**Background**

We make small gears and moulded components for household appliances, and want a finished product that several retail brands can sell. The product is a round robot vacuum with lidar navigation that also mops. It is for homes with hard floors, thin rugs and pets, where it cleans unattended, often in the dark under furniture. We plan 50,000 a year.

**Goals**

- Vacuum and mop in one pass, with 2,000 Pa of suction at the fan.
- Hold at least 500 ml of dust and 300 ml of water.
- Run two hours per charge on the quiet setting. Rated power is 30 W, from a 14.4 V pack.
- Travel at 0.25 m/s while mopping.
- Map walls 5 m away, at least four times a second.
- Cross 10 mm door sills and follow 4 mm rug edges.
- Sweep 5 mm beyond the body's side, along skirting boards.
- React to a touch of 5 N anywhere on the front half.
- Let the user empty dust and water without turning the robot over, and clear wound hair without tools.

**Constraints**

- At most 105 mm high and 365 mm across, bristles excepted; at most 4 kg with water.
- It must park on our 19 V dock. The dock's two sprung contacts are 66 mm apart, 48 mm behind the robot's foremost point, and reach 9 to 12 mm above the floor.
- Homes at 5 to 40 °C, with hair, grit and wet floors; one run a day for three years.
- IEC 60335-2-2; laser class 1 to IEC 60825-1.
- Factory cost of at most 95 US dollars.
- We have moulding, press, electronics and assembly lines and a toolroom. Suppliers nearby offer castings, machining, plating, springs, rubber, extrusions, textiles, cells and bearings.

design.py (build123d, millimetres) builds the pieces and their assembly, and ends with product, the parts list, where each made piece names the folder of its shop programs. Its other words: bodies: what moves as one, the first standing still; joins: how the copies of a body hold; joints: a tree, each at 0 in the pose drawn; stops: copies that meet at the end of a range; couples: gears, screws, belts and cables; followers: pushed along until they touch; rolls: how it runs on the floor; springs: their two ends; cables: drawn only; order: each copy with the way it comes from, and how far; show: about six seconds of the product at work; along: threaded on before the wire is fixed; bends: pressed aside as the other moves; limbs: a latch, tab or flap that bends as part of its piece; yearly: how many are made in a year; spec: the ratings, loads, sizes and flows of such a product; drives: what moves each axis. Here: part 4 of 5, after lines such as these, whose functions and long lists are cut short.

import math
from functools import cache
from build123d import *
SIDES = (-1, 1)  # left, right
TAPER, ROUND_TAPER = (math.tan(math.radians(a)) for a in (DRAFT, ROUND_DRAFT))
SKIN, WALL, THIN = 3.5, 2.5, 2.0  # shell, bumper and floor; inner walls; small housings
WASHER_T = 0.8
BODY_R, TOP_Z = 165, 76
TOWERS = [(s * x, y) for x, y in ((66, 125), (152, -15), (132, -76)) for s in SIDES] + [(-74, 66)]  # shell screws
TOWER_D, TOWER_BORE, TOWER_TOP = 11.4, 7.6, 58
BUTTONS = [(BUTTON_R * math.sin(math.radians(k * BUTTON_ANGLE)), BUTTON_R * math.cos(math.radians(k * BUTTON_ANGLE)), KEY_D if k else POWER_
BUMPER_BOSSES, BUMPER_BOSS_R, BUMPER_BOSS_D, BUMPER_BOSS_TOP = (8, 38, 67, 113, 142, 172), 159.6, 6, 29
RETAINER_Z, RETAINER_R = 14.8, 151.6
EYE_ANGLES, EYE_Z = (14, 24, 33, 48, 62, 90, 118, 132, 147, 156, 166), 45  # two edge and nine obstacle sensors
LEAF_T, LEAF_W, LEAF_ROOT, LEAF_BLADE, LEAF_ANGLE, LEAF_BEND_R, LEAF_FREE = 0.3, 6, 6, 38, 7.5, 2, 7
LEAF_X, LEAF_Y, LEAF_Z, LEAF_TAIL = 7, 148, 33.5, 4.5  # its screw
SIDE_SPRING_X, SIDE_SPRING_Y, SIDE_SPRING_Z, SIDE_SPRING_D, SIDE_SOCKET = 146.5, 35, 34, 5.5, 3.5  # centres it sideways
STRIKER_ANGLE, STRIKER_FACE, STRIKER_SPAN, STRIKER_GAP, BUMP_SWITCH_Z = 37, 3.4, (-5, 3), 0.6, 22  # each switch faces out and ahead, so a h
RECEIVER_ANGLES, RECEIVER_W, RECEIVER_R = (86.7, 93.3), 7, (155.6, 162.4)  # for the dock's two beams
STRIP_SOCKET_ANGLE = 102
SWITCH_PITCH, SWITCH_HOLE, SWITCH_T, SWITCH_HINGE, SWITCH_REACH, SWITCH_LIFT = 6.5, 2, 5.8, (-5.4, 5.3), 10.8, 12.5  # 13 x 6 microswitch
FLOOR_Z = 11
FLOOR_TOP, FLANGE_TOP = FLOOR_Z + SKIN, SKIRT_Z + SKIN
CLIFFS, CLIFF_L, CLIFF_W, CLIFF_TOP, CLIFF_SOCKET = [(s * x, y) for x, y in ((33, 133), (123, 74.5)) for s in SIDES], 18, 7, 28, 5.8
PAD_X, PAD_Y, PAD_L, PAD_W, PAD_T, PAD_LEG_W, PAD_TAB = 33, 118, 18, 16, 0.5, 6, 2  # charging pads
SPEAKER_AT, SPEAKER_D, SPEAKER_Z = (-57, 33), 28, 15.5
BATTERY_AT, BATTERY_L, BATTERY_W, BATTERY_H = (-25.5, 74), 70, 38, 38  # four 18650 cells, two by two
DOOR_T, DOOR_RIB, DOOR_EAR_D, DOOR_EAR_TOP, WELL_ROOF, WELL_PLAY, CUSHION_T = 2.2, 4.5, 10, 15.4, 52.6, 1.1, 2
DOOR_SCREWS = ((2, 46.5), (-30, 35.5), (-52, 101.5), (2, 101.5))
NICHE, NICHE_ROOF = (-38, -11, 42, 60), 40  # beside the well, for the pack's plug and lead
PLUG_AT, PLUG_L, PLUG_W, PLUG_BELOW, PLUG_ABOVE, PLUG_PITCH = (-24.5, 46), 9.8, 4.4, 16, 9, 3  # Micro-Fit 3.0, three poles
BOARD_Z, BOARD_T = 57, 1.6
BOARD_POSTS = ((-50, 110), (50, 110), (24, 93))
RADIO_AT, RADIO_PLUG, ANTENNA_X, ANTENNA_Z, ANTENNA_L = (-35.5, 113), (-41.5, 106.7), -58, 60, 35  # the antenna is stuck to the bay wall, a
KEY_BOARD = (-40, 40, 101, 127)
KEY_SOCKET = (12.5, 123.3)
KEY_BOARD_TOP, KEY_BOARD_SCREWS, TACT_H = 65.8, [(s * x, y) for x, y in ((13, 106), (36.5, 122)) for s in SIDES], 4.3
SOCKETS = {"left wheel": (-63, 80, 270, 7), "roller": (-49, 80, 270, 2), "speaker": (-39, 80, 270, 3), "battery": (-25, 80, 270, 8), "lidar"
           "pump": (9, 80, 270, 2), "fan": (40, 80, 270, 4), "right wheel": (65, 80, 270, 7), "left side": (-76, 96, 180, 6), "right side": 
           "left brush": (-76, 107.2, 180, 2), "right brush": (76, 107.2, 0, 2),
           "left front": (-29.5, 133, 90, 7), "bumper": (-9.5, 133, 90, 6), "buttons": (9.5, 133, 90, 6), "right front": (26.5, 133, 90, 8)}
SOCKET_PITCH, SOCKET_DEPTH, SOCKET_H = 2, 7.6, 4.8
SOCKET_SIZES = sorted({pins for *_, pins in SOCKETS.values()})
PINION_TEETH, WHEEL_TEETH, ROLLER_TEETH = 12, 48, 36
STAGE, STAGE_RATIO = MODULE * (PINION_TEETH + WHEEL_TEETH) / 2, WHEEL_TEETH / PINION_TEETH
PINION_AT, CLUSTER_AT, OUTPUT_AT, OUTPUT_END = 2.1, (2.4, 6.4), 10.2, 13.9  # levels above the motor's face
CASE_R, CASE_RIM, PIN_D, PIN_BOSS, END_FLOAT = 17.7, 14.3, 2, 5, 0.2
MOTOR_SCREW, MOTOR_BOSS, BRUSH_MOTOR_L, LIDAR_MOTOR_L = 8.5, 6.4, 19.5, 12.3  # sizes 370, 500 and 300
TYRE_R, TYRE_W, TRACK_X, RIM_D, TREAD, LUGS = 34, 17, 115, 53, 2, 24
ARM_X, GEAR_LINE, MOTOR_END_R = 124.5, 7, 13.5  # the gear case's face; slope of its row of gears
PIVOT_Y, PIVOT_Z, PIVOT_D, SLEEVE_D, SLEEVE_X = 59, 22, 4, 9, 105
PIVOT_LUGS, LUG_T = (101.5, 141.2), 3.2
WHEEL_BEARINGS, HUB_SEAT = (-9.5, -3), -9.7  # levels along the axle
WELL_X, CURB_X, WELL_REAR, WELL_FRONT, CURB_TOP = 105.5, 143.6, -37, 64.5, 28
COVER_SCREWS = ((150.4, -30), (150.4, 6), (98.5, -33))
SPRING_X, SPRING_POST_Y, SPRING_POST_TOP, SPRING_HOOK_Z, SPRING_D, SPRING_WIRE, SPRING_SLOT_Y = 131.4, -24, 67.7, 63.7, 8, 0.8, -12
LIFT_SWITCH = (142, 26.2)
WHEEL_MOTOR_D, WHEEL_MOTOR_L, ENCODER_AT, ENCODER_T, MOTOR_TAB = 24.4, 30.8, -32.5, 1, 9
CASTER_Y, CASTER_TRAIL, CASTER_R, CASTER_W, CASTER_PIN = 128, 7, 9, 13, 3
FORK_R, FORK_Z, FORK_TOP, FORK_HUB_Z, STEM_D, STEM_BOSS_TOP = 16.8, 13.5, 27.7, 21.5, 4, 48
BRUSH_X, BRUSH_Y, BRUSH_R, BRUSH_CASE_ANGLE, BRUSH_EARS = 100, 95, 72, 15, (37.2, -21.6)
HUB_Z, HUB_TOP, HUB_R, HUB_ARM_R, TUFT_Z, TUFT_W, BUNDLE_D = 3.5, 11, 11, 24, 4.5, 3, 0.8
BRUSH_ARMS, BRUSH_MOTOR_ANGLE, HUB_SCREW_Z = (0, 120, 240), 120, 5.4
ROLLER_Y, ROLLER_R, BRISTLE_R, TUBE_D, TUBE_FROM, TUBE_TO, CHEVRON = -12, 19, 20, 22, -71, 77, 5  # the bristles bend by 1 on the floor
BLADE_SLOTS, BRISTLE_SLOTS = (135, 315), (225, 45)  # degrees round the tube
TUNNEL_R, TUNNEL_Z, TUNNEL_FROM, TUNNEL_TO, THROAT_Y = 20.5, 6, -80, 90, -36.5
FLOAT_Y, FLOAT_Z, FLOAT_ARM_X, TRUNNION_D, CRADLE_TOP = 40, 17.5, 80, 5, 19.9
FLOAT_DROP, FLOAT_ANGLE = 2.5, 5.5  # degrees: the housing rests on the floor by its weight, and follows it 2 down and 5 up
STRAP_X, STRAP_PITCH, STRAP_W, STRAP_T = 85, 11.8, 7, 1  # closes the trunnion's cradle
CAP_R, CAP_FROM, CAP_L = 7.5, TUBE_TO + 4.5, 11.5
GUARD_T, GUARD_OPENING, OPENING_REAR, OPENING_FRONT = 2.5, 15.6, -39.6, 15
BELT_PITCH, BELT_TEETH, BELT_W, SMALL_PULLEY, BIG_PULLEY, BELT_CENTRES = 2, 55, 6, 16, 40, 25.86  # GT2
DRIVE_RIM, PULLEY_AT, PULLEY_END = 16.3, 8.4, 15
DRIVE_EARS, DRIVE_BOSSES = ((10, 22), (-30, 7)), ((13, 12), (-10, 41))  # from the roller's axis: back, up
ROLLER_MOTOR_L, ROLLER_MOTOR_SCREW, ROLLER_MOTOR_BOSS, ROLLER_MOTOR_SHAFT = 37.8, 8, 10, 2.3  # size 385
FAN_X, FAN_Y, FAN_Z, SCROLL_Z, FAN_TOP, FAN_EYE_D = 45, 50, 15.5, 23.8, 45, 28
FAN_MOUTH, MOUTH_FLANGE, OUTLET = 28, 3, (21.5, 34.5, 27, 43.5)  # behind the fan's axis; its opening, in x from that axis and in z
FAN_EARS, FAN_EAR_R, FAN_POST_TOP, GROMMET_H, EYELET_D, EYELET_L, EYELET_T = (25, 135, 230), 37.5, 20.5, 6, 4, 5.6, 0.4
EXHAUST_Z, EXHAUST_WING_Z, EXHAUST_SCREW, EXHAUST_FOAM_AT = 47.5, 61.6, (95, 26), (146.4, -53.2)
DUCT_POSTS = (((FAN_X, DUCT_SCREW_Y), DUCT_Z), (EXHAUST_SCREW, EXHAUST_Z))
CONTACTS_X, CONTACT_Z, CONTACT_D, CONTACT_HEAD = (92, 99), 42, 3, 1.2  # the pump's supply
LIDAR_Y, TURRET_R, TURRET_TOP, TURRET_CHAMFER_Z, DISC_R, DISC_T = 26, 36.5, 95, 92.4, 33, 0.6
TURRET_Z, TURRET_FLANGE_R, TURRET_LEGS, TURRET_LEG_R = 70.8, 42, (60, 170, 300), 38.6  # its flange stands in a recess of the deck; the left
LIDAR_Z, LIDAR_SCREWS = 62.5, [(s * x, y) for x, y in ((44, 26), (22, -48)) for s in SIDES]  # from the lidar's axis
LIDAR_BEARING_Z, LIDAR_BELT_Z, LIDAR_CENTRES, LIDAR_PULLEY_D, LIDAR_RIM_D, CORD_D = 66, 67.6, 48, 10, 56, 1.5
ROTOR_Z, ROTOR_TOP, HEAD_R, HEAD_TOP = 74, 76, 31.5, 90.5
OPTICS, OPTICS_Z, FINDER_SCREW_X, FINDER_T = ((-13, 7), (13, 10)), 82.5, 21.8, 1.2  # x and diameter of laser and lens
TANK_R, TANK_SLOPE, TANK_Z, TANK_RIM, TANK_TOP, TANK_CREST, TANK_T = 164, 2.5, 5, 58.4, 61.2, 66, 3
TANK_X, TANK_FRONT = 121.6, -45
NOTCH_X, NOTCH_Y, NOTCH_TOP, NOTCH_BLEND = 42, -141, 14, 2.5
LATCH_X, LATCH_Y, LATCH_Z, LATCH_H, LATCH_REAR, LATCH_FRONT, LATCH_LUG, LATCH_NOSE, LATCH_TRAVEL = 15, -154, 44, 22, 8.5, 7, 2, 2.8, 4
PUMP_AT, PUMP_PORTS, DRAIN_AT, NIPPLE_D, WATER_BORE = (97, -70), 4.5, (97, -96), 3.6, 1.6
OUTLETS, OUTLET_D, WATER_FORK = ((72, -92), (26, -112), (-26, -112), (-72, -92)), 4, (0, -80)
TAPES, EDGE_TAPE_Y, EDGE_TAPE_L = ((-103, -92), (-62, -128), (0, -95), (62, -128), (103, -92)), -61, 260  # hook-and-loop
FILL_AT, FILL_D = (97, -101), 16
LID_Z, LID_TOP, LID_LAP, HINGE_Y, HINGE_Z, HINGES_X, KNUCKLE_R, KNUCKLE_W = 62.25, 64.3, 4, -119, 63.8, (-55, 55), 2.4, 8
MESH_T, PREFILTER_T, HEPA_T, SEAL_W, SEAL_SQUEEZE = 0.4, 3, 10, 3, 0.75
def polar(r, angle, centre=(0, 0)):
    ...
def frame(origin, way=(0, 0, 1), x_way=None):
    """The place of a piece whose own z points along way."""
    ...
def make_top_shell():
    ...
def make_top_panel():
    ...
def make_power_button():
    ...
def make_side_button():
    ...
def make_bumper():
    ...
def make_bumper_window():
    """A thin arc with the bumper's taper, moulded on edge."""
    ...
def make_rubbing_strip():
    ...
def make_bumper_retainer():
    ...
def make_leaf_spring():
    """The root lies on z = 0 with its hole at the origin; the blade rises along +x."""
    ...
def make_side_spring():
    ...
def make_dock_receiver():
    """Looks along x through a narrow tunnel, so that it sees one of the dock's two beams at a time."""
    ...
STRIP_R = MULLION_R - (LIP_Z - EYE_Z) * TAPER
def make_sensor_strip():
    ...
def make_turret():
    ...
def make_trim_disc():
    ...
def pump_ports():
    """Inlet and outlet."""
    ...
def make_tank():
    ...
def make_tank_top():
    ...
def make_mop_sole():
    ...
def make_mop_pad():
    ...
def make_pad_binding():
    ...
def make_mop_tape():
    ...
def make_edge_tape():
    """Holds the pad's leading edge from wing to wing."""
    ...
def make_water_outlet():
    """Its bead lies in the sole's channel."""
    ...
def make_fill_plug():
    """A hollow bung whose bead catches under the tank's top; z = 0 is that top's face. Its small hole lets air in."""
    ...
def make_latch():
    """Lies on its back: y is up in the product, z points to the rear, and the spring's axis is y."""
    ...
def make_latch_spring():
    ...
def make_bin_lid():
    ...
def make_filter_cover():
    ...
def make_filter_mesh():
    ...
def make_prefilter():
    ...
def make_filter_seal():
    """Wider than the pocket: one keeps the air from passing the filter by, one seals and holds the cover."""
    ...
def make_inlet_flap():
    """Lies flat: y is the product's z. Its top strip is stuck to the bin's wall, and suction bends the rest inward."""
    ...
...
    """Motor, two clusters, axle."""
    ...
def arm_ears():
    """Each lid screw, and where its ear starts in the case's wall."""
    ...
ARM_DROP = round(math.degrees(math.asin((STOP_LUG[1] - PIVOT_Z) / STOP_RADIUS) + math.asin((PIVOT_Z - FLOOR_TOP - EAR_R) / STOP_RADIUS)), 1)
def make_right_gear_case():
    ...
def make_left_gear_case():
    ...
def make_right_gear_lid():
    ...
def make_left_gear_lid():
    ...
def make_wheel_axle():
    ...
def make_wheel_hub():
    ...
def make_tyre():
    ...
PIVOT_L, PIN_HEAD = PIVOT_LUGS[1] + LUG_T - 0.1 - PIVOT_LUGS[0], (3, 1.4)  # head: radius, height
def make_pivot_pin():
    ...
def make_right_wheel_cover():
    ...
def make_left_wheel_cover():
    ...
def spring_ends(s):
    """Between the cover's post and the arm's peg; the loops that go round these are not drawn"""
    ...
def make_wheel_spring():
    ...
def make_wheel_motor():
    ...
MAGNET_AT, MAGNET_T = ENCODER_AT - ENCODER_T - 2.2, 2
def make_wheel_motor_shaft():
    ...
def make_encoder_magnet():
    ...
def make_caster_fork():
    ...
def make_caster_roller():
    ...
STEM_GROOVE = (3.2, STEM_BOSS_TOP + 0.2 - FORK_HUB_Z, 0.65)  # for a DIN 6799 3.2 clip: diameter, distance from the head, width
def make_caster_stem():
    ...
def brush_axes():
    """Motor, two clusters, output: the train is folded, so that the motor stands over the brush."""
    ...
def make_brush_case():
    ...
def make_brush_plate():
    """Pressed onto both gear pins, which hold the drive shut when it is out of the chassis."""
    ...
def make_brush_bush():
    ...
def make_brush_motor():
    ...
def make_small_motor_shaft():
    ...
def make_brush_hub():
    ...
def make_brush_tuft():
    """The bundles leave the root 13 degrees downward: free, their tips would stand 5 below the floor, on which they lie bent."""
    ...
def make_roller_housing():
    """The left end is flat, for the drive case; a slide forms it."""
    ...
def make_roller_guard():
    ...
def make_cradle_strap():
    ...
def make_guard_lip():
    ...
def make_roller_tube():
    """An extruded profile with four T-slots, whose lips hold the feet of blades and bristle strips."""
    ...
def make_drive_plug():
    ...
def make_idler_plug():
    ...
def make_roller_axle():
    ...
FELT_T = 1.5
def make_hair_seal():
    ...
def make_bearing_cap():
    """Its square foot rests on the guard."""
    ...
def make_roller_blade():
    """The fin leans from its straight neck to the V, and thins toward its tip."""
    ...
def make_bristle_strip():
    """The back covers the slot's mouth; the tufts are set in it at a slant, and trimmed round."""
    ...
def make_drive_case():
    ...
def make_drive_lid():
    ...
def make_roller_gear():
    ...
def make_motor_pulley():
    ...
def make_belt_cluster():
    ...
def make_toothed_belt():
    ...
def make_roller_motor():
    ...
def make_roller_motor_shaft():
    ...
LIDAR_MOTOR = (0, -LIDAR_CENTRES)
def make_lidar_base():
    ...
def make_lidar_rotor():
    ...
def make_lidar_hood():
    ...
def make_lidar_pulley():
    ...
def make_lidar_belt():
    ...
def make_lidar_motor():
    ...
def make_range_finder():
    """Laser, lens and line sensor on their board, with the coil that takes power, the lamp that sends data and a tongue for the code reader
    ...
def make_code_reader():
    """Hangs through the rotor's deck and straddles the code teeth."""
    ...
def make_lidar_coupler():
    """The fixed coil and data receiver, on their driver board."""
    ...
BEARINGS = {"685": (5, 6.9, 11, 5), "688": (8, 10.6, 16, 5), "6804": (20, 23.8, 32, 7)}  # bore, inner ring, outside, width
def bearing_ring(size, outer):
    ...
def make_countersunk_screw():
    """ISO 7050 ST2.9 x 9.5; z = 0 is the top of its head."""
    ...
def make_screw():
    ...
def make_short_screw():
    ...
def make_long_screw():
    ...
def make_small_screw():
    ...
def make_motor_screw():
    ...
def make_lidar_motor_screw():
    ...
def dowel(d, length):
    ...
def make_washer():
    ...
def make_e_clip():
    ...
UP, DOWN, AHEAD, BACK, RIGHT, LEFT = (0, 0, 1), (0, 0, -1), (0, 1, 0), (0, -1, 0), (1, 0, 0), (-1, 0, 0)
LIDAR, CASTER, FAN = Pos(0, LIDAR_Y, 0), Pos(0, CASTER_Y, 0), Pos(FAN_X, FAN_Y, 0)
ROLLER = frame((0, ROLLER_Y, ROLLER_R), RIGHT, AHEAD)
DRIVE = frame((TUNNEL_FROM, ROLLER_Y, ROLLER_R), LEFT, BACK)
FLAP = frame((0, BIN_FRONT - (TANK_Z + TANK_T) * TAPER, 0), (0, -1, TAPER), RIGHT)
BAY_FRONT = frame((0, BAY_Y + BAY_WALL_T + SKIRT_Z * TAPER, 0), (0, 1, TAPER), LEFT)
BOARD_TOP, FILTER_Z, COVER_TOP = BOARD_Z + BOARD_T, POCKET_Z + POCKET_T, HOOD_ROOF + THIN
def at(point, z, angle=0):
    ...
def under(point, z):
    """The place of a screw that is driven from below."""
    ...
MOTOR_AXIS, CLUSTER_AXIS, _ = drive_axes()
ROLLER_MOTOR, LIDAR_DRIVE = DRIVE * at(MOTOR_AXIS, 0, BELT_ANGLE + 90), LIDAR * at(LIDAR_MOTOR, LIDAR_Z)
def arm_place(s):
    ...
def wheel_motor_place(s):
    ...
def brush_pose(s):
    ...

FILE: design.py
def trains():
    """Place, axes and angles of the four equal gear trains: two wheels, two side brushes."""
    wheels = [(arm_place(s), arm_axes(s), 0) for s in SIDES]
    brushes = [(brush_place(s), brush_axes(), 90 + s * (90 - BRUSH_CASE_ANGLE) - brush_pose(s)) for s in SIDES]
    return [(place, axes, train_angles(axes, output)) for place, axes, output in wheels + brushes]


def switch_places():
    """Two bumper switches, two lift switches; each lever's hinge is outboard."""
    seats = [(s, *in_plan(bump_switch_place(), (0, 0)), BUMP_SWITCH_Z, STRIKER_ANGLE + 90) for s in SIDES] + [(s, *LIFT_SWITCH, COVER_TOP, 180) for s in SIDES]
    return [frame((s * x, y, z + SWITCH_T * (s > 0)), (0, 0, -s), (s * polar(1, way)[0], polar(1, way)[1], 0)) for s, x, y, z, way in seats]


def small_bearings():
    """Two in each wheel arm, one in the roller's cap."""
    return [arm_place(s) * Pos(0, 0, z) for s in SIDES for z in WHEEL_BEARINGS] + [ROLLER * Pos(0, 0, CAP_FROM)]


def point(place, local=(0, 0), z=0):
    return [round(v, 3) for v in (place * Pos(local[0], local[1], z)).position]


def sockets(pins):
    return {name: at((x, y), BOARD_TOP, way) for name, (x, y, way, n) in SOCKETS.items() if n == pins}


if __name__ == "__main__":
    screw, short_screw, long_screw, small_screw, motor_screw = make_screw(), make_short_screw(), make_long_screw(), make_small_screw(), make_motor_screw()
    roller_middle, caster_axle = Pos((TUBE_FROM + TUBE_TO) / 2, ROLLER_Y, ROLLER_R), (-CASTER_TRAIL, CASTER_R)
    brushes = [at((s * BRUSH_X, BRUSH_Y), 0, brush_pose(s)) for s in SIDES]
    assembly = Compound(children=[
        # skin
        Location() * make_chassis(),  # Chassis-1
        Location() * make_top_shell(),  # Top shell-1
        Location() * make_top_panel(),  # Top panel-1
        *[under(tower, TOWER_TOP - WALL) * screw for tower in TOWERS],  # Shell screw
        at(BUTTONS[1], TOP_Z) * make_power_button(),  # Power button-1
        *[at(key, TOP_Z) * make_side_button() for key in BUTTONS[::2]],  # Side button
        LIDAR * make_turret(),  # Turret-1
        LIDAR * Pos(0, 0, TURRET_TOP - DISC_T) * make_trim_disc(),  # Trim disc-1
        # bumper
        Location() * make_bumper(),  # Bumper-1
        Location() * make_bumper_window(),  # Bumper window-1
        Location() * make_rubbing_strip(),  # Rubbing strip-1
        Location() * make_sensor_strip(),  # Sensor strip-1
        *[Rot(0, 0, a) * make_dock_receiver() for a in RECEIVER_ANGLES],  # Dock receiver
        Location() * make_bumper_retainer(),  # Bumper retainer-1
        *[under(polar(BUMPER_BOSS_R, a), RETAINER_Z) * make_countersunk_screw() for a in BUMPER_BOSSES],  # Retainer screw
        *[frame((s * LEAF_X, LEAF_Y, LEAF_Z), AHEAD, (s, 0, 0)) * make_leaf_spring() for s in SIDES],  # Leaf spring
        *[frame((s * LEAF_X, LEAF_Y + LEAF_T, LEAF_Z), AHEAD, RIGHT) * small_screw for s in SIDES],  # Leaf screw
        *[frame((s * SIDE_SPRING_X, SIDE_SPRING_Y, SIDE_SPRING_Z), (s, 0, 0)) * make_side_spring() for s in SIDES],  # Side spring
        *[place * make_switch_case() for place in switch_places()],  # Microswitch
        *[place * make_switch_lever() for place in switch_places()],  # Switch lever
        # gear trains of wheels and side brushes
        *[place * at(axes[0], PINION_AT, angles[0]) * make_motor_pinion() for place, axes, angles in trains()],  # Motor pinion
        *[place * at(axes[k], CLUSTER_AT[k - 1], angles[k]) * make_cluster_gear() for place, axes, angles in trains() for k in (1, 2)],  # Cluster gear
        *[place * at(axes[k], 0) * dowel(PIN_D, 16) for place, axes, _ in trains() for k in (1, 2)],  # Gear pin
        *[place * bearing_ring("685", True) for place in small_bearings()],  # Bearing 685
        *[place * bearing_ring("685", False) for place in small_bearings()],  # Bearing 685 inner ring
        # wheel arms
        arm_place(-1) * make_left_gear_case(),  # Left gear case-1
        arm_place(1) * make_right_gear_case(),  # Right gear case-1
        arm_place(-1) * make_left_gear_lid(),  # Left gear lid-1
        arm_place(1) * make_right_gear_lid(),  # Right gear lid-1
        *[arm_place(s) * at((s * x, y), CASE_RIM + THIN) * small_screw for s in SIDES for (x, y), _ in arm_ears()],  # Gear lid screw
        *[wheel_motor_place(s) * make_wheel_motor() for s in SIDES],  # Wheel motor
        *[wheel_motor_place(s) * make_wheel_motor_shaft() for s in SIDES],  # Wheel motor shaft
        *[wheel_motor_place(s) * Pos(t * MOTOR_SCREW, 0, THIN) * motor_screw for s in SIDES for t in SIDES],  # Wheel motor screw
        *[wheel_motor_place(s) * under((0, 0), ENCODER_AT) * make_encoder_board() for s in SIDES],  # Encoder board
        *[wheel_motor_place(s) * Pos(0, 0, MAGNET_AT) * make_encoder_magnet() for s in SIDES],  # Encoder magnet
        *[arm_place(s) * make_axle_gear() for s in SIDES],  # Axle gear
        *[arm_place(s) * make_wheel_axle() for s in SIDES],  # Wheel axle
        *[arm_place(s) * make_wheel_hub() for s in SIDES],  # Wheel hub
        *[arm_place(s) * make_tyre() for s in SIDES],  # Tyre
        *[frame((s * (PIVOT_LUGS[0] + PIVOT_L), PIVOT_Y, PIVOT_Z), (s, 0, 0)) * make_pivot_pin() for s in SIDES],  # Pivot pin
        Location() * make_left_wheel_cover(),  # Left wheel cover-1
        Location() * make_right_wheel_cover(),  # Right wheel cover-1
        *[at((s * x, y), CURB_TOP + WALL) * screw for s in SIDES for x, y in COVER_SCREWS],  # Cover screw
        *[frame(a, Vector(b) - Vector(a), RIGHT) * make_wheel_spring() for a, b in map(spring_ends, SIDES)],  # Wheel spring
        *[at((s * SPRING_X, SPRING_POST_Y), SPRING_POST_TOP) * make_washer() for s in SIDES],  # Spring washer
        *[at((s * SPRING_X, SPRING_POST_Y), SPRING_POST_TOP + WASHER_T) * screw for s in SIDES],  # Spring screw
        # caster
        CASTER * make_caster_fork(),  # Caster fork-1
        CASTER * frame((0, *caster_axle), RIGHT) * make_caster_roller(),  # Caster roller-1
        CASTER * frame((-10, *caster_axle), RIGHT) * dowel(CASTER_PIN, 20),  # Caster pin-1
        CASTER * under((0, 0), FORK_HUB_Z) * make_caster_stem(),  # Caster stem-1
        CASTER * Pos(0, 0, FORK_HUB_Z + STEM_GROOVE[1]) * make_e_clip(),  # Caster clip-1
        # side brushes
        *[brush_place(s) * make_brush_case() for s in SIDES],  # Brush case
        *[brush_place(s) * make_brush_plate() for s in SIDES],  # Brush plate
        *[brush_place(s) * Pos(0, 0, CASE_RIM) * make_brush_bush() for s in SIDES],  # Brush bush
        *[place * Rot(0, 0, angles[3]) * make_brush_gear() for place, _, angles in trains()[2:]],  # Brush gear
        *[brush_place(s) * Rot(0, 0, BRUSH_MOTOR_ANGLE) * make_brush_motor() for s in SIDES],  # Brush motor
        *[brush_place(s) * make_small_motor_shaft() for s in SIDES],  # Brush motor shaft
        *[brush_place(s) * at(hole, THIN) * motor_screw for s in SIDES for hole in motor_screws((0, 0), BRUSH_MOTOR_ANGLE)],  # Brush motor screw
        *[brush_place(s) * under((x, 0), 0) * screw for s in SIDES for x in BRUSH_EARS],  # Brush case screw
        *[place * make_brush_hub() for place in brushes],  # Brush hub
        *[place * Rot(0, 0, a) * make_brush_tuft() for place in brushes for a in BRUSH_ARMS],  # Brush tuft
        *[place * under((0, 0), HUB_SCREW_Z) * small_screw for place in brushes],  # Brush screw
        # roller
        Location() * make_roller_housing(),  # Roller housing-1
        Location() * make_roller_guard(),  # Roller guard-1
        Pos(0, ROLLER_Y - GUARD_OPENING, TUNNEL_Z - GUARD_T) * make_guard_lip(),  # Guard lip-1
        *[at((s * STRAP_X, FLOAT_Y), CRADLE_TOP) * make_cradle_strap() for s in SIDES],  # Cradle strap
        *[at(seat, CRADLE_TOP + STRAP_T) * short_screw for seat in strap_screws()],  # Cradle screw
        ROLLER * make_roller_tube(),  # Roller tube-1
        ROLLER * make_roller_axle(),  # Roller axle-1
        ROLLER * make_drive_plug(),  # Drive plug-1
        ROLLER * make_idler_plug(),  # Idler plug-1
        *[ROLLER * Pos(0, 0, z) * make_hair_seal() for z in (TUBE_FROM - THIN - FELT_T, TUBE_TO + THIN)],  # Hair seal
        ROLLER * make_bearing_cap(),  # Bearing cap-1
        *[roller_middle * Rot(a, 0, 0) * make_roller_blade() for a in BLADE_SLOTS],  # Roller blade
        *[roller_middle * Rot(a, 0, 0) * make_bristle_strip() for a in BRISTLE_SLOTS],  # Bristle strip
        DRIVE * make_drive_case(),  # Drive case-1
        DRIVE * make_drive_lid(),  # Drive lid-1
        *[DRIVE * at(ear, THIN) * screw for ear in DRIVE_EARS],  # Drive case screw
        *[DRIVE * at(ear, DRIVE_RIM + THIN) * small_screw for ear in DRIVE_BOSSES],  # Drive lid screw
        DRIVE * Pos(0, 0, THIN - 5) * bearing_ring("688", True),  # Bearing 688-1
        DRIVE * Pos(0, 0, THIN - 5) * bearing_ring("688", False),  # Bearing 688 inner ring-1
        DRIVE * make_roller_gear(),  # Roller gear-1
        DRIVE * at(CLUSTER_AXIS, 0, mesh_angle(CLUSTER_AXIS, (0, 0), 0, ROLLER_TEETH)) * make_belt_cluster(),  # Belt cluster-1
        DRIVE * at(CLUSTER_AXIS, 0) * dowel(PIN_D, 18),  # Belt cluster pin-1
        DRIVE * make_toothed_belt(),  # Toothed belt-1
        ROLLER_MOTOR * make_roller_motor(),  # Roller motor-1
        ROLLER_MOTOR * make_roller_motor_shaft(),  # Roller motor shaft-1
        ROLLER_MOTOR * make_motor_pulley(),  # Motor pulley-1
        *[ROLLER_MOTOR * Pos(s * ROLLER_MOTOR_SCREW, 0, THIN) * motor_screw for s in SIDES],  # Roller motor screw
        BAY_FRONT * make_throat_gasket(),  # Throat gasket-1
        # fan and duct
        FAN * make_fan_housing(),  # Fan-1
        FAN * make_fan_impeller(),  # Fan impeller-1
        *[at(ear, FAN_POST_TOP) * make_grommet() for ear in fan_ears()],  # Grommet
        *[at(ear, FAN_POST_TOP) * make_eyelet() for ear in fan_ears()],  # Eyelet
        *[at(ear, FAN_POST_TOP + EYELET_L + EYELET_T) * long_screw for ear in fan_ears()],  # Fan screw
        FAN * Pos(0, 0, FAN_TOP) * make_fan_gasket(),  # Fan gasket-1
        FAN * frame((0, -FAN_MOUTH, 0), BACK, RIGHT) * make_outlet_gasket(),  # Outlet gasket-1
        Location() * make_exhaust_duct(),  # Exhaust duct-1
        frame((*EXHAUST_FOAM_AT, 0), (*polar(1, -20), 0), (*polar(1, 70), 0)) * make_exhaust_foam(),  # Exhaust foam-1
        Pos(FAN_X, 0, 0) * make_duct(),  # Duct-1
        *[at(seat, z + WALL) * screw for seat, z in DUCT_POSTS],  # Duct screw
        frame((0, bay_face(0), 0), (0, -1, TAPER), RIGHT) * make_bay_gasket(),  # Bay gasket-1
        # supply, sensors and boards
        at(BATTERY_AT, FLOOR_Z + DOOR_T) * make_battery(),  # Battery-1
        at(BATTERY_AT, WELL_ROOF - CUSHION_T) * make_battery_cushion(),  # Battery cushion-1
        at(PLUG_AT, NICHE_ROOF) * make_battery_plug(),  # Battery plug-1
        Location() * make_battery_door(),  # Battery door-1
        *[under(ear, FLOOR_Z + WALL) * screw for ear in DOOR_SCREWS],  # Door screw
        *[Pos(s * PAD_X, PAD_Y, FLOOR_Z) * make_charging_pad() for s in SIDES],  # Charging pad
        *[at(pocket, CLIFF_TOP) * make_cliff_sensor() for pocket in CLIFFS],  # Cliff sensor
        at(SPEAKER_AT, SPEAKER_Z) * make_speaker(),  # Speaker-1
        *[frame((x, bay_face(CONTACT_Z), CONTACT_Z), BACK) * make_spring_contact() for x in CONTACTS_X],  # Spring contact
        Pos(0, 0, BOARD_Z) * make_main_board(),  # Main board-1
        *[at(seat, BOARD_TOP) * screw for seat in BOARD_POSTS],  # Board screw
        *[place * make_connector_2() for place in sockets(2).values()],  # Connector 2
        *[place * make_connector_3() for place in sockets(3).values()],  # Connector 3
        *[place * make_connector_4() for place in sockets(4).values()],  # Connector 4
        *[place * make_connector_5() for place in sockets(5).values()],  # Connector 5
        *[place * make_connector_6() for place in sockets(6).values()],  # Connector 6
        *[place * make_connector_7() for place in sockets(7).values()],  # Connector 7
        *[place * make_connector_8() for place in sockets(8).values()],  # Connector 8
        BAY_FRONT * Pos(-ANTENNA_X, ANTENNA_Z, 0) * make_antenna(),  # Antenna-1
        Pos(0, 0, KEY_BOARD_TOP - BOARD_T) * make_button_board(),  # Button board-1
        *[under(seat, KEY_BOARD_TOP - BOARD_T) * small_screw for seat in KEY_BOARD_SCREWS],  # Button board screw
        *[at(key, KEY_BOARD_TOP) * make_tact_switch() for key in BUTTONS],  # Tact switch
        *[at(key, KEY_BOARD_TOP) * make_tact_plunger() for key in BUTTONS],  # Tact plunger
        # lidar
        LIDAR * make_lidar_base(),  # Lidar base-1
        *[LIDAR * under(ear, LIDAR_Z) * small_screw for ear in LIDAR_SCREWS],  # Lidar screw
        *[LIDAR * under(polar(TURRET_LEG_R, a), LIDAR_Z) * small_screw for a in TURRET_LEGS],  # Turret screw
        LIDAR * make_lidar_coupler(),  # Lidar coupler-1
        LIDAR * Pos(0, 0, LIDAR_BEARING_Z) * bearing_ring("6804", True),  # Bearing 6804-1
        LIDAR * Pos(0, 0, LIDAR_BEARING_Z) * bearing_ring("6804", False),  # Bearing 6804 inner ring-1
        LIDAR * make_lidar_rotor(),  # Lidar rotor-1
        LIDAR * make_range_finder(),  # Range finder-1
        LIDAR * make_code_reader(),  # Code reader-1
        *[LIDAR * Pos(s * FINDER_SCREW_X, 0, ROTOR_TOP + FINDER_T) * small_screw for s in SIDES],  # Finder screw
        LIDAR * make_lidar_hood(),  # Lidar hood-1
        LIDAR_DRIVE * make_lidar_motor(),  # Lidar motor-1
        LIDAR_DRIVE * make_small_motor_shaft(),  # Lidar motor shaft-1
        *[LIDAR_DRIVE * Pos(s * MOTOR_SCREW, 0, THIN) * make_lidar_motor_screw() for s in SIDES],  # Lidar motor screw
        LIDAR * at(LIDAR_MOTOR, 0) * make_lidar_pulley(),  # Lidar pulley-1
        LIDAR * make_lidar_belt(),  # Lidar belt-1
        # cassette
        Location() * make_tank(),  # Tank-1
        Location() * make_tank_top(),  # Tank top-1
        Location() * make_mop_sole(),  # Mop sole-1
        Location() * make_mop_pad(),  # Mop pad-1
        Location() * make_pad_binding(),  # Pad binding-1
        *[at(patch, 0) * make_mop_tape() for patch in TAPES],  # Mop tape
        Pos(0, EDGE_TAPE_Y, 0) * make_edge_tape(),  # Edge tape-1
        *[at(hole, 0) * make_water_outlet() for hole in OUTLETS],  # Water outlet
        at(FILL_AT, TANK_TOP) * make_fill_plug(),  # Fill plug-1
        frame((0, LATCH_Y, LATCH_Z), BACK, RIGHT) * make_latch(),  # Latch-1
        Pos(0, LATCH_Y, NOTCH_TOP + TANK_T) * make_latch_spring(),  # Latch spring-1
        Location() * make_bin_lid(),  # Bin lid-1
        *[frame((x - KNUCKLE_W, HINGE_Y, HINGE_Z), RIGHT) * dowel(PIN_D, 16) for x in HINGES_X],  # Hinge pin
        Pos(0, 0, TANK_TOP) * make_lid_gasket(),  # Lid gasket-1
        Pos(0, 0, FILTER_Z) * make_filter_mesh(),  # Filter mesh-1
        Pos(0, 0, FILTER_Z + MESH_T) * make_prefilter(),  # Prefilter-1
        Pos(0, 0, FILTER_Z + MESH_T + PREFILTER_T) * make_hepa_filter(),  # HEPA filter-1
        *[Pos(0, 0, z) * make_filter_seal() for z in (FILTER_Z + MESH_T, LID_TOP - PREFILTER_T)],  # Filter seal
        FLAP * make_inlet_flap(),  # Inlet flap-1
        Location() * make_filter_cover(),  # Filter cover-1
        at(PUMP_AT, 0) * make_pump(),  # Pump-1
        *[at(port, 0) * make_pump_tube() for port in pump_ports()],  # Pump tube

        *[frame((x, TANK_FRONT, CONTACT_Z), AHEAD) * make_tank_contact() for x in CONTACTS_X],  # Tank contact
    ])


# ================================================================ cables
HANDS = {-1: "left", 1: "right"}
WIRE_D = 1.1  # 26 AWG


def plug_pin(socket, pin=None):
    """Where a lead leaves a plug of the main board, and its direction; without a pin, the plug's middle."""
    x, y, way, pins = SOCKETS[socket]
    along = 0 if pin is None else SOCKET_PITCH * (pin - (pins + 1) / 2)
    return point(at((x, y), BOARD_TOP, way), (2.4, along), SOCKET_H / 2), (*polar(1, way), 0)


def cable(d, colour, start, way, end, into, body="frame", first="frame"):
    """From start, a point and a direction, by the points of way to end, which it meets along into."""
    spots = [Vector(p) for p in (start[0], *way, end)]
    headings = [Vector(start[1]), *[(b - a).normalized() + (c - b).normalized() for a, b, c in zip(spots, spots[1:], spots[2:])], Vector(into)]
    holders = [first] * (len(spots) - 1) + [body]
    return {"d": d, "finish": f"{colour} plastic", "through": [[holder, [round(v, 2) for v in p], [round(v, 2) for v in t.normalized()]] for holder, p, t in zip(holders, spots, headings)]}


def pair(socket, pins, way, ends, into, body="frame", d=WIRE_D):
    return [cable(d, colour, plug_pin(socket, pin), [Vector(p) + Vector(0.35, 0.35, 0.35) * s for p in way], end, into, body) for colour, s, pin, end in zip(("red", "black"), SIDES, pins, ends)]


def astride(end, step):
    return [Vector(end) + Vector(step) * s for s in SIDES]


def motor_tabs(place, length, order=SIDES):
    return [point(place, (s * MOTOR_TAB, 0), -length) for s in order]


def switch_tags(k):
    """Common and normally open."""
    return [point(switch_places()[k], (x, -5), SWITCH_T / 2) for x in (-5.08, 0)]


def pack_lead(s, colour):
    """From the plug down, round and up to the pack: long enough to lift the pack out before it is unplugged."""
    x, y = PLUG_AT
    way = [(x + s * across, y + ahead, z) for across, ahead, z in PACK_LOOP]
    return cable(1.3, colour, ((x + s * PLUG_PITCH, y, NICHE_ROOF - PLUG_BELOW), DOWN), way, (x + s * 9.5, BATTERY_AT[1] - BATTERY_W / 2, NICHE_ROOF - 4), AHEAD)


def side_cables(s):
    hand, k, side, front = HANDS[s], int(s > 0), f"{HANDS[s]} side", f"{HANDS[s]} front"
    flip = lambda *way: [(s * x, y, z) for x, y, z in way]
    rear_first = lambda pin: pin if s > 0 else 7 - pin
    inner_first = lambda pin: 7 - pin if s > 0 else pin
    brush_tabs = sorted(motor_tabs(brush_place(s) * Rot(0, 0, BRUSH_MOTOR_ANGLE), BRUSH_MOTOR_L + 2), key=lambda p: p[1])
    return [
        *pair(f"{hand} wheel", (2, 5), WAYS[f"{hand} wheel"], [point(wheel_motor_place(s), (1.5 * t, ENCODER_SOCKET), ENCODER_AT - ENCODER_T - ENCODER_SOCKET_H) for t in SIDES], (s, 0, 0), f"{hand} arm", 1.6),
        *pair(f"{hand} brush", (1, 2)[::s], flip(*WAYS["brush"]), brush_tabs, (s, 0, -0.4)),
        *pair(side, map(rear_first, (1, 2)), flip(*WAYS["lift switch"]), switch_tags(2 + k), AHEAD),
        *pair(side, map(rear_first, (6, 4)), flip(*WAYS["side cliff"]), astride((*CLIFFS[2 + k], CLIFF_TOP + CLIFF_SOCKET), (1, 0, 0)), DOWN),
        *pair(front, map(inner_first, (2, 4)), flip(*WAYS["front cliff"]), astride((*CLIFFS[k], CLIFF_TOP + CLIFF_SOCKET), (s, 0, 0)), DOWN),
        cable(1.3, "red" if s > 0 else "black", plug_pin(front, inner_first(1)), flip(*WAYS["charging pad"]), (s * (PAD_X - PAD_L / 2 + PAD_TAB), PAD_Y, FLOOR_TOP + PAD_T), DOWN),
        *pair(front, map(inner_first, (6, 5)), flip(*WAYS["bumper switch"]), switch_tags(k), (s * polar(1, STRIKER_ANGLE)[0], polar(1, STRIKER_ANGLE)[1], 0))]


PACK_LOOP = ((3.5, 0.5, 17.5), (7.5, 4, 15), (11.5, 7.5, 19.5), (9, 3, 32))
WAYS = {
    "battery": [(-25, 57, 60)],
    "left wheel": [(-63, 67, 61), (-64, 50, 59), (-67, 42, 50), (-77, 44, 41)],
    "right wheel": [(63, 62, 56), (67, 49, 61), (76, 47, 58), (79, 47, 45)],
    "roller": [(-49, 60, 60), (-40, 42, 57), (-24, 26, 58), (-24, 11, 54)],
    "speaker": [(-39, 60, 60), (-44, 46, 56), (-53, 43, 38)],
    "lidar coupler": [(-5, 60, 59)],
    "lidar motor": [(-12, 68, 61), (-13, 47, 59), (-17, 15, 56), (-5, 1, 49)],
    "pump": [(12, 72, 61), (34, 70, 62), (58, 57, 64), (78, 37, 58), (87, 30, 47), (95, 14, 42), (96, -16, 42)],
    "fan": [(47, 65, 62), (70, 71, 60), (62, 87, 41), (61, 82, 20)],
    "brush": [(86, 105, 61)],
    "lift switch": [(95, 80, 60), (120, 67, 59), (145, 50, 55), (151, 15, 52), (149, 3, 61), (142, 7, 64)],
    "side cliff": [(90, 93, 63), (110, 86, 63), (122, 76, 52)],
    "front cliff": [(30, 142, 56), (32, 134, 42)],
    "charging pad": [(24, 143, 54), (25, 131, 41), (22, 122, 32)],
    "bumper switch": [(34, 141, 46), (42, 124, 42), (47, 125, 32)],
    "bumper": [(-6, 141, 55), (-2, 138, 42), (0, 148, 37), (0, 153, 43), (*polar(153, 87), 53), (*polar(153, 74), 56), (*polar(153, 72), 60), (*polar(153, 75), 63.5), (*polar(153, 88), 63.5), (*polar(153.5, 99), 62), (*polar(156, 102), 55)],
    "antenna": [(-48, 100, 63), (-55, 85, 65), (-55, 60, 60), (-46, 38, 54), (-32, 28, 52), (-29, 0, 53), (-33, -28, 58)],
    "buttons": [(16, 143, 66), (24, 138, 66)],
}
# The pack gives 14.4 V and 4 A at most through a 4 A fuse. The dock's 19 V feeds a charger chip that works without the controller:
# 0.1 A into a flat pack, then 0.7 A, 16.8 V, and off at 0.1 A, by its own shunt, timer and the pack's thermistor.
# The power button closes the main MOSFET and the controller holds it; switched off, the pack loses only the charger's 40 uA.
# Behind it: a 5 V 2 A step-down (lidar and amplifier, each switched; pump) and a 3.3 V 2 A step-down (controller, radio, gyro, sensors).
# Wheels: an H-bridge each, limited to 0.53 A (0.5 N m), which the gears bear; the 6-core lead also carries the Hall encoder. A wheel that drops closes its switch, and both stop.
# Roller, side brushes, lidar motor and pump: a low-side MOSFET and a flyback diode each. Roller and side brushes each have a shunt (stopped at 1.3 A and 0.3 A) and a resettable fuse.
# The fan has its own driver (supply, PWM, speed) and a resettable fuse. The range finder on the lidar's rotor has no lead: the coupler's coil feeds it,
# and it sends each range with the bearing and speed that its code reader gives, by which the controller trims the lidar motor.
# Cliff sensors, bumper and lift switches and buttons go to the controller's inputs; the sensor strip's lead also carries both dock receivers. The power button stops every drive.
# The radio's coaxial lead runs to the antenna. The strip's lead lies in a loop of 100 mm behind the bumper, which can so be held off for plugging.
# The leads to lidar and button board have 80 mm of slack for lifting the shell, and are drawn without it
CABLES = [
    *side_cables(-1), *side_cables(1),
    *pair("roller", (1, 2), WAYS["roller"], motor_tabs(ROLLER_MOTOR, ROLLER_MOTOR_L + 5), LEFT, "roller housing"),
    *pair("speaker", (1, 3), WAYS["speaker"], [(SPEAKER_AT[0] + s * 1.5, SPEAKER_AT[1] + 9, SPEAKER_Z + 3.8) for s in SIDES], DOWN),
    *pair("battery", (2.5, 6.5), WAYS["battery"], astride((*PLUG_AT, NICHE_ROOF + PLUG_ABOVE), (PLUG_PITCH, 0, 0)), DOWN, d=1.6),
    *[pack_lead(s, colour) for s, colour in zip(SIDES, ("red", "black"))],
    *pair("lidar", (3, 5), WAYS["lidar coupler"], astride(point(LIDAR, (0, 18), LIDAR_Z - 2.9), (2, 0, 0)), BACK),
    *pair("lidar", (1, 2), WAYS["lidar motor"], motor_tabs(LIDAR_DRIVE, LIDAR_MOTOR_L + 1.5), BACK),
    *pair("pump", (1, 2), WAYS["pump"], [(x, bay_face(CONTACT_Z) + 7, CONTACT_Z) for x in CONTACTS_X], BACK),
    *[cable(WIRE_D, colour, ((x, TANK_FRONT - 5, CONTACT_Z), BACK), [], (PUMP_AT[0] + 3 * s, PUMP_AT[1] + 8, 49.5), BACK, "cassette", "cassette") for colour, s, x in zip(("red", "black"), SIDES, CONTACTS_X)],
    *pair("fan", (1, 2), WAYS["fan"], [point(FAN, polar(18, 60 + 4 * s), FAN_Z + 3.5) for s in SIDES], (*polar(1, 240), 0), d=1.6),
    *pair("bumper", (2, 5), WAYS["bumper"], [(*polar(STRIP_R - 2, STRIP_SOCKET_ANGLE + s / 2), EYE_Z + 4) for s in SIDES], DOWN, "bumper", 0.8),
    cable(1.1, "grey", ((*RADIO_PLUG, BOARD_TOP + 3.2), (-1, -1, 0)), WAYS["antenna"], point(BAY_FRONT, (-ANTENNA_X - ANTENNA_L / 2 + 3, ANTENNA_Z), 0.85), LEFT),
    *pair("buttons", (2, 5), WAYS["buttons"], astride((KEY_SOCKET[0], KEY_BOARD[3] - 1, KEY_BOARD_TOP + 1.4), (-1.5, 0, 0)), BACK, d=0.8),
]


# ================================================================ product
BLACK, GLOSS, GREY, WHITE, RUBBER = "#1e1f22 plastic", "#08090b plastic", "#55585c plastic", "#ecebe4 plastic", "black rubber"


def made(material, finish, *names, **more):
    return {name: {"folder": name.lower().replace(" ", "_"), "material": material, "finish": finish, **more} for name in names}


def bought(what, *names, **more):
    return {name: {"bought": what, **more} for name in names}


def unit(what, **parts):
    """A bought unit; each of its parts is (name, finish, material, grams)."""
    return {name: {"bought": what, "finish": finish, "material": material, "grams": grams} for name, finish, material, grams in parts.values()}


def motor(what, name, grams, pitch, thread, lead):
    holes = [{"male": False, "d": thread, "pitch": lead, "from": [s * pitch, 0, 0], "to": [s * pitch, 0, -3.6]} for s in SIDES]
    return {**bought(what, name, finish="zinc steel", material="steel", grams=grams, threads=holes), **bought(what, name + " shaft", finish="steel", material="steel")}


def copies(name, count, first=1):
    return [f"{name}-{k}" for k in range(first, first + count)]


def own(name, s, each=1, skip=0):
    """The copies that belong to one side; skip counts those that come before the left side's."""
    return copies(name, each, skip + 1 + each * (s > 0))


def one(name, s, skip=0):
    return own(name, s, 1, skip)[0]


def hinge(name, on, where, axis, **more):
    return {"name": name, "type": "hinge", "on": on, "moves": name, "at": list(where), "axis": list(axis), **more}


def slide(name, on, where, axis, travel, **more):
    return {**hinge(name, on, where, axis, range=[0, travel], **more), "type": "slide"}


def stop(joint, value, a, b):
    return {"joint": joint, "at": value, "between": [a, b]}


def put(names, way=None, travel=None, **more):
    return {"put": [names] if isinstance(names, str) else list(names), **({"from": list(way), "travel": travel} if way else {}), **more}


def group(name, *steps):
    return {"group": name, "steps": list(steps)}


def drive(joint, by, rated, peak, rpm):
    return {"joint": joint, "by": by, "rated": rated, "peak": peak, "speed": 6 * rpm}


def bearing(size, k):
    return [f"Bearing {size}-{k}", f"Bearing {size} inner ring-{k}"]


PIECES = {
    **made("PC-ABS V0", BLACK, "Chassis", "Battery door"),
    **made("PC-ABS", BLACK, "Bumper"),
    **made("ABS", BLACK, "Top shell", "Turret", "Roller housing", "Duct", "Exhaust duct", "Lidar hood", "Power button", "Side button"),
    **made("PA6-GF30", BLACK, "Left gear case", "Right gear case", "Left gear lid", "Right gear lid", "Brush case", "Brush plate", "Drive case", "Drive lid", "Left wheel cover", "Right wheel cover", "Wheel hub", "Lidar base", "Lidar rotor"),
    **made("PA6-GF30", GREY, "Idler plug", "Bearing cap"),
    **made("PA6", GREY, "Drive plug"),
    **made("acetal (POM)", BLACK, "Bumper retainer"),
    **made("ABS", GREY, "Roller guard", "Roller tube", "Brush hub", "Filter cover"),
    **made("PC", GLOSS, "Top panel", "Bumper window"),
    **made("PC", "clear", "Tank", "Tank top", "Mop sole"),
    **made("ABS", "clear", "Bin lid"),
    **made("acetal (POM)", WHITE, "Motor pinion", "Cluster gear", "Axle gear", "Brush gear", "Roller gear", "Belt cluster", "Motor pulley", "Lidar pulley", "Caster roller"),
    **made("acetal (POM)", "#c9d2dc plastic", "Latch"),
    **made("PA6", BLACK, "Caster fork"),
    **made("TPE", RUBBER, "Tyre", "Throat gasket"),
    **made("TPU", RUBBER, "Rubbing strip"),
    **made("TPU", GREY, "Roller blade"),
    **made("rubber", RUBBER, "Guard lip", "Inlet flap"),
    **made("silicone", "#b9c2c9 rubber", "Fill plug", "Water outlet"),
    **made("foam", "dark grey foam", "Bay gasket", "Fan gasket", "Outlet gasket", "Lid gasket", "Filter seal", "Exhaust foam", "Prefilter", "Battery cushion"),
    **made("felt", "grey felt", "Hair seal"),
    **made("fabric", "#7f9cc4 fabric", "Mop pad"),
    **made("fabric", "white fabric", "Filter mesh"),
    **made("aluminium 5052-H32", "#3c3f45 anodised aluminium", "Trim disc"),
    **made("cold-heading steel C10C", "zinc steel", "Wheel axle", "Pivot pin", "Caster stem"),
    **made("brass C260", "nickel", "Tank contact"),
    **made("steel DC01", "nickel", "Charging pad", set=True),
    **made("galvanised steel DX51D", "zinc steel", "Cradle strap"),
    **made("stainless spring steel 301", "stainless steel", "Leaf spring", flexible=True),
    **made("spring steel", "steel", "Wheel spring"),
    **made("stainless steel 304", "stainless steel", "Latch spring", "Side spring", "Roller axle"),
    **made("FR4", "green", "Main board", "Button board", "Encoder board"),
    **bought("TAPPING 2.9x9.5", "Shell screw", "Cover screw", "Spring screw", "Brush case screw", "Drive case screw", "Duct screw", "Door screw", "Board screw"),
    **bought("countersunk tapping screw ISO 7050 ST2.9 x 9.5", "Retainer screw", finish="blackened steel", material="steel", threads=[{"male": True, "d": 2.9, "pitch": -1.1, "from": [0, 0, -1.7], "to": [0, 0, -9.5]}]),
    **bought("TAPPING 2.9x6.5", "Cradle screw"),
    **bought("TAPPING 2.9x13", "Fan screw"),
    **bought("TAPPING 2.2x6.5", "Leaf screw", "Gear lid screw", "Brush screw", "Drive lid screw", "Button board screw", "Lidar screw", "Turret screw", "Finder screw"),
    **bought("ISO7045 M2.5x5", "Wheel motor screw", "Brush motor screw", "Roller motor screw"),  # the motors' screws have a locking patch
    **bought("ISO7045 M2x4", "Lidar motor screw"),
    **bought("ground gear shaft 2 x 16, knurled for 2 at one end", "Gear pin", finish="steel", material="steel"),  # the knurl grips the case; drawn without it
    **bought("ground gear shaft 2 x 18, knurled for 2 at one end", "Belt cluster pin", finish="steel", material="steel"),  # drawn without its knurl
    **bought("centre-grooved pin ISO 8742 2 x 16", "Hinge pin", finish="stainless steel", material="stainless steel"),  # drawn without its grooves
    **bought("ground stainless shaft 3 x 20, knurled for 2 at one end", "Caster pin", finish="stainless steel", material="stainless steel"),  # the knurl goes in last and grips the fork; drawn without it
    **bought("DIN6799 3.2", "Caster clip"),
    **bought("large washer ISO 7093 M3, 9 x 0.8", "Spring washer", finish="zinc steel", material="steel"),
    **{name: {"bought": f"BEARING {size}"} for size in BEARINGS for name in (f"Bearing {size}", f"Bearing {size} inner ring")},
    **bought("sintered bronze bush 8 x 12 x 8", "Brush bush", finish="bronze", material="sintered bronze", grams=3.4),
    **motor("brushed DC motor 370 with knurled shaft and rear shaft, 12 V, 5200 rpm, 0.3 A", "Wheel motor", 51, MOTOR_SCREW, 2.5, 0.45),
    **motor("brushed DC motor 500 with knurled shaft, 12 V, 9000 rpm, 0.15 A", "Brush motor", 45, MOTOR_SCREW, 2.5, 0.45),
    **motor("small brushed DC motor 385 with knurled shaft, 12 V, 9500 rpm", "Roller motor", 75, ROLLER_MOTOR_SCREW, 2.5, 0.45),
    **motor("brushed DC motor 300 with knurled shaft, 5 V, 2400 rpm, 0.1 A", "Lidar motor", 21.6, MOTOR_SCREW, 2, 0.4),
    **unit("brushless blower motor with impeller, scroll and driver, 14.4 V 20 W, 25000 rpm, 2000 Pa", fixed=("Fan", BLACK, "PBT-GF30", 115), moving=("Fan impeller", WHITE, "PBT-GF30", 35)),
    **unit("lever microswitch 12.8 x 6.5 x 5.8, 3 A, 0.8 N", fixed=("Microswitch", BLACK, "PA6", 0.6), moving=("Switch lever", "stainless steel", "stainless steel", 0.1)),
    **unit("tactile switch 6 x 6 x 4.3, surface mount, 1.6 N", fixed=("Tact switch", BLACK, "PA6", 0.2), moving=("Tact plunger", BLACK, "PA6", 0.05)),
    **bought("ferrite ring magnet 12 x 2 x 2, 8 poles, plastic-bonded", "Encoder magnet", finish=BLACK, material="PA6", grams=1),
    **bought(f"GT2 toothed belt {BELT_TEETH * BELT_PITCH}-2GT-{BELT_W}", "Toothed belt", finish=RUBBER, material="rubber", grams=1),
    **bought("round belt 1.5 mm, 200 long", "Lidar belt", finish=RUBBER, material="TPU", grams=0.5),
    **bought("lithium-ion battery pack 14.4 V 3000 mAh, four 18650 cells, with protection and thermistor", "Battery", finish="#2d5fb0 plastic", material="PVC", grams=205),
    **bought("2.4 GHz foil antenna 35 x 8, self-adhesive, with coaxial lead and U.FL plug", "Antenna", finish=BLACK, material="PET", grams=0.15),
    **bought("mylar loudspeaker 28 mm, 8 ohm, 1 W", "Speaker", finish="zinc steel", material="steel", grams=5),
    **bought("infrared cliff sensor module with socket, 3.3 V 20 mA", "Cliff sensor", finish=GLOSS, material="PC", grams=2.5),
    **bought("infrared proximity sensor strip, 11 pairs on flexible board with socket, I2C, 60 mA", "Sensor strip", finish="#b5722a plastic", material="FR4", grams=9),
    **bought("38 kHz infrared receiver module in a tunnel baffle, 3.3 V 1 mA", "Dock receiver", finish=BLACK, material="PC", grams=0.5),
    **bought("laser triangulation range finder module, class 1, 6 m, 5 V 1 W, with receiving coil and encoder input", "Range finder", finish=GLOSS, material="PC", grams=32),
    **bought("slotted photo-interrupter, 3 mm gap, 5 V 10 mA", "Code reader", finish=BLACK, material="PC", grams=0.3),
    **bought("inductive power and optical data coupler module 5 V 1.5 W", "Lidar coupler", finish="green", material="FR4", grams=12),
    **bought("micro diaphragm water pump 5 V 0.5 W with spring-loaded anti-drip valve, 5 kPa", "Pump", finish=WHITE, material="PP", grams=16),
    **bought("anti-vibration grommet 4 x 8 x 6", "Grommet", finish=RUBBER, material="rubber", grams=0.25),
    **bought("flanged brass eyelet 3.2 x 8 x 6", "Eyelet", finish="brass", material="brass"),
    **bought("Micro-Fit 3.0 panel socket with plug, 3-pin, 5 A", "Battery plug", finish=BLACK, material="PA6", grams=2),
    **bought("silicone tube 3 x 5", "Pump tube", finish="#dfe5e8 rubber", material="silicone", grams=0.2),
    **bought("spring-loaded contact pin 4 mm, stroke 2.3, 2 A, gold-plated", "Spring contact", finish="brass", material="brass", grams=0.6),
    **bought("pleated HEPA H11 filter element 82 x 40 x 10", "HEPA filter", finish="white paper", material="card", grams=8),
    **bought("nylon bristle tuft, 0.15 filament", "Brush tuft", finish="#2a2a2c plastic", material="PA6", grams=0.4, flexible=True),
    **bought("nylon bristle strip with slide-in T back, 0.2 filament", "Bristle strip", finish="#2a2a2c plastic", material="PA6", grams=4.5, flexible=True),  # cut to length once it has swollen in room air
    **bought("hook-and-loop tape 12 mm", "Mop tape", finish="white fabric", material="fabric", grams=0.3),
    **bought("hook-and-loop tape 12 mm", "Edge tape", finish="white fabric", material="fabric", grams=2),
    **bought("polyester binding tape", "Pad binding", finish="white fabric", material="fabric", grams=4),
    **{f"Connector {pins}": {"bought": f"JST PH {pins}-pin side-entry socket with plug, 2 A", "finish": WHITE, "material": "PA6", "grams": 0.2 * pins} for pins in SOCKET_SIZES},
}
CONNECTORS = {name: f"Connector {pins}-{k + 1}" for pins in SOCKET_SIZES for k, name in enumerate(sockets(pins))}

bodies = {"frame": ["Chassis-1"]}
joins, joints, stops, couples, followers, drives, springs, modules, brushes = ([] for _ in range(9))


def join(how, base, *others):
    joins.extend([other, base, how] for other in others)


def gear_train(name, k, on, axis, output, riders):
    """Bodies, hinges and meshes of train k, from its output gear back to the motor. Gives the pins and the gears that fill its case."""
    place, axes, _ = trains()[k]
    gears, pins, pinion = copies("Cluster gear", 2, 2 * k + 1), copies("Gear pin", 2, 2 * k + 1), f"Motor pinion-{k + 1}"
    stages = [(f"{name} motor", [pinion, *riders]), (f"{name} gear 1", gears[:1]), (f"{name} gear 2", gears[1:]), (name, [output])]
    for (stage, members), (following, driver), centre in zip(stages, stages[1:], axes):
        bodies[stage] = members
        joints.append(hinge(stage, on, point(place, centre), axis))
        couples.append({"follows": stage, "drive": following, "ratio": -STAGE_RATIO, "between": [members[0], driver[0]]})
    join("press", riders[0], pinion)
    return pins, [pinion, *gears]


# ---------------------------------------------------------------- wheel arms
for s, hand in HANDS.items():
    k, out, inward, arm, wheel = int(s > 0), (s, 0, 0), (-s, 0, 0), f"{hand} arm", f"{hand} wheel"
    case, lid, cover = (f"{hand.title()} {part}-1" for part in ("gear case", "gear lid", "wheel cover"))
    can, shaft, magnet, board, gear, axle, hub, tyre, pivot, spring = (one(name, s) for name in ("Wheel motor", "Wheel motor shaft", "Encoder magnet", "Encoder board", "Axle gear", "Wheel axle", "Wheel hub", "Tyre", "Pivot pin", "Wheel spring"))
    joints += [hinge(arm, "frame", (s * ARM_X, PIVOT_Y, PIVOT_Z), RIGHT, range=[0, ARM_DROP], lifted=True), hinge(wheel, arm, (s * TRACK_X, 0, TYRE_R), RIGHT)]
    pins, gears = gear_train(wheel, k, arm, RIGHT, gear, [shaft, magnet])
    bodies[arm] = [case, lid, can, board, *pins, *own("Bearing 685", s, 2), *own("Gear lid screw", s, 3), *own("Wheel motor screw", s, 2)]
    bodies[wheel] = [gear, axle, hub, tyre, *own("Bearing 685 inner ring", s, 2)]
    join("glue", case, *own("Bearing 685", s, 2))
    join("press", case, *pins)
    join("press", axle, gear, hub, *own("Bearing 685 inner ring", s, 2))
    join("glue", shaft, magnet)
    join("press", "Chassis-1", pivot)
    join("overmould", hub, tyre)
    join("solder", can, board)
    stops += [stop(arm, 0, case, cover), stop(arm, ARM_DROP, case, "Chassis-1")]
    springs.append({"copy": spring, "from": ["frame", list(spring_ends(s)[0])], "to": [arm, list(spring_ends(s)[1])]})
    drives.append(drive(wheel, [can, shaft], 0.1, 0.5, 80))
    modules += [
        group(wheel, put(hub), put(tyre, in_place="poured")),  # the tyre is injection-moulded over the hub
        group(f"{hand} axle", put(gear), put(axle, out, 45)),
        group(arm, put(case), put(bearing(685, 2 * k + 2), out, 25), put([can, shaft], inward, 25), put(own("Wheel motor screw", s, 2), out, 25),
              put(board, inward, 15), put(magnet, inward, 10), put(pins, out, 25), *[put(part, out, 25) for part in gears],
              put(f"@{hand} axle", out, 45),  # a tube anvil backs the outboard bearing's inner ring through the empty inboard seat
              put(bearing(685, 2 * k + 1), inward, 20),  # pressed by its inner ring to a depth stop, with the axle's head on the anvil
              put("@" + wheel, inward, 30), put(lid, out, 15), put(own("Gear lid screw", s, 3), out, 15)),
        put("@" + arm, UP, 80), put(pivot, out, 65), put(cover, UP, 60), put(own("Cover screw", s, 3), UP, 50),
        put([one("Microswitch", s, 2), one("Switch lever", s, 2)], UP, 20), put(spring, UP, 25), put(one("Spring washer", s), UP, 10), put(one("Spring screw", s), UP, 20)]
    join("glue", cover, one("Microswitch", s, 2))
    join("glue", "Chassis-1", one("Microswitch", s))

# ---------------------------------------------------------------- side brushes
for s, hand in HANDS.items():
    brush, tufts = f"{hand} brush", own("Brush tuft", s, 3)
    case, plate, bush, gear, can, shaft, hub = (one("Brush " + name, s) for name in ("case", "plate", "bush", "gear", "motor", "motor shaft", "hub"))
    joints.append(hinge(brush, "frame", (s * BRUSH_X, BRUSH_Y, HUB_TOP), UP))
    pins, gears = gear_train(brush, 2 + (s > 0), "frame", UP, gear, [shaft])
    bodies[brush] = [gear, hub, one("Brush screw", s), *tufts]
    join("press", case, *pins)
    join("press", plate, bush, *pins)
    join("glue", hub, *tufts)
    drives.append(drive(brush, [can, shaft], 0.03, 0.15, 140))
    modules += [
        group(brush + " plate", put(plate), put(bush, UP, 15), put(gear, UP, 30)),
        group(brush + " drive", put(case), put([can, shaft], UP, 15), put(own("Brush motor screw", s, 2), DOWN, 25), put(pins, DOWN, 25), *[put(part, DOWN, 25) for part in gears], put(f"@{brush} plate", DOWN, 25)),
        put(f"@{brush} drive", UP, 70), put(own("Brush case screw", s, 2), UP, 40)]
    brushes += [group(brush, put(hub), put(tufts, DOWN, 10)), put("@" + brush, DOWN, 20), put(one("Brush screw", s), DOWN, 15)]

# ---------------------------------------------------------------- caster
bodies.update({"caster": ["Caster fork-1", "Caster pin-1", "Caster stem-1", "Caster clip-1"], "caster roller": ["Caster roller-1"]})
joints += [hinge("caster", "frame", (0, CASTER_Y, FORK_TOP), UP), hinge("caster roller", "caster", (0, CASTER_Y - CASTER_TRAIL, CASTER_R), RIGHT)]
join("press", "Caster fork-1", "Caster pin-1", "Caster stem-1")
join("snap", "Caster stem-1", "Caster clip-1")
modules += [group("caster", put("Caster fork-1"), put("Caster stem-1", DOWN, 50), put("Caster roller-1", DOWN, 25), put("Caster pin-1", RIGHT, 35)), put("@caster", DOWN, 45), put("Caster clip-1", LEFT, 8)]

# ---------------------------------------------------------------- roller
strips = [*copies("Roller blade", 2), *copies("Bristle strip", 2)]
bodies.update({
    "roller housing": ["Roller housing-1", "Roller guard-1", "Guard lip-1", "Bearing cap-1", "Bearing 685-5", "Bearing 688-1", "Drive case-1", "Drive lid-1", "Belt cluster pin-1", "Toothed belt-1", "Roller motor-1",
                       *copies("Drive case screw", 2), *copies("Drive lid screw", 2), *copies("Roller motor screw", 2)],
    "roller": ["Roller gear-1", "Roller tube-1", "Roller axle-1", "Drive plug-1", "Idler plug-1", "Bearing 685 inner ring-5", "Bearing 688 inner ring-1", *copies("Hair seal", 2), *strips],
    "belt cluster": ["Belt cluster-1"], "roller motor": ["Motor pulley-1", "Roller motor shaft-1"]})
joints += [hinge("roller housing", "frame", (0, FLOAT_Y, FLOAT_Z), LEFT, range=[-FLOAT_DROP, FLOAT_ANGLE], holds_by="load", lifted=True), hinge("roller", "roller housing", point(ROLLER), RIGHT),
           hinge("belt cluster", "roller housing", point(DRIVE, CLUSTER_AXIS), RIGHT), hinge("roller motor", "roller housing", point(DRIVE, MOTOR_AXIS), RIGHT)]
stops += [stop("roller housing", -FLOAT_DROP, "Roller housing-1", "Chassis-1"), stop("roller housing", FLOAT_ANGLE, "Roller guard-1", "Chassis-1")]
couples += [{"follows": "belt cluster", "drive": "roller", "ratio": -ROLLER_TEETH / PINION_TEETH, "between": ["Belt cluster-1", "Roller gear-1"]},
            {"follows": "roller motor", "drive": "belt cluster", "between": ["Motor pulley-1", "Belt cluster-1"], "belt": "Toothed belt-1"}]
drives.append(drive("roller", ["Roller motor-1", "Roller motor shaft-1"], 0.05, 0.12, 1200))
join("glue", "Roller tube-1", "Drive plug-1", "Idler plug-1")  # they shut blades and bristle strips into the T-slots
join("glue", "Roller axle-1", "Drive plug-1", "Idler plug-1")
join("press", "Roller axle-1", "Bearing 685 inner ring-5")  # a push fit: the cap pulls off by hand for clearing hair
join("glue", "Drive plug-1", "Hair seal-1")
join("glue", "Idler plug-1", "Hair seal-2")
join("glue", "Roller guard-1", "Guard lip-1")
join("snap", "Roller housing-1", "Roller guard-1")
join("glue", "Bearing cap-1", "Bearing 685-5")
join("glue", "Drive case-1", "Bearing 688-1")
join("press", "Drive case-1", "Belt cluster pin-1")
join("press", "Roller gear-1", "Bearing 688 inner ring-1")
join("press", "Roller motor shaft-1", "Motor pulley-1")
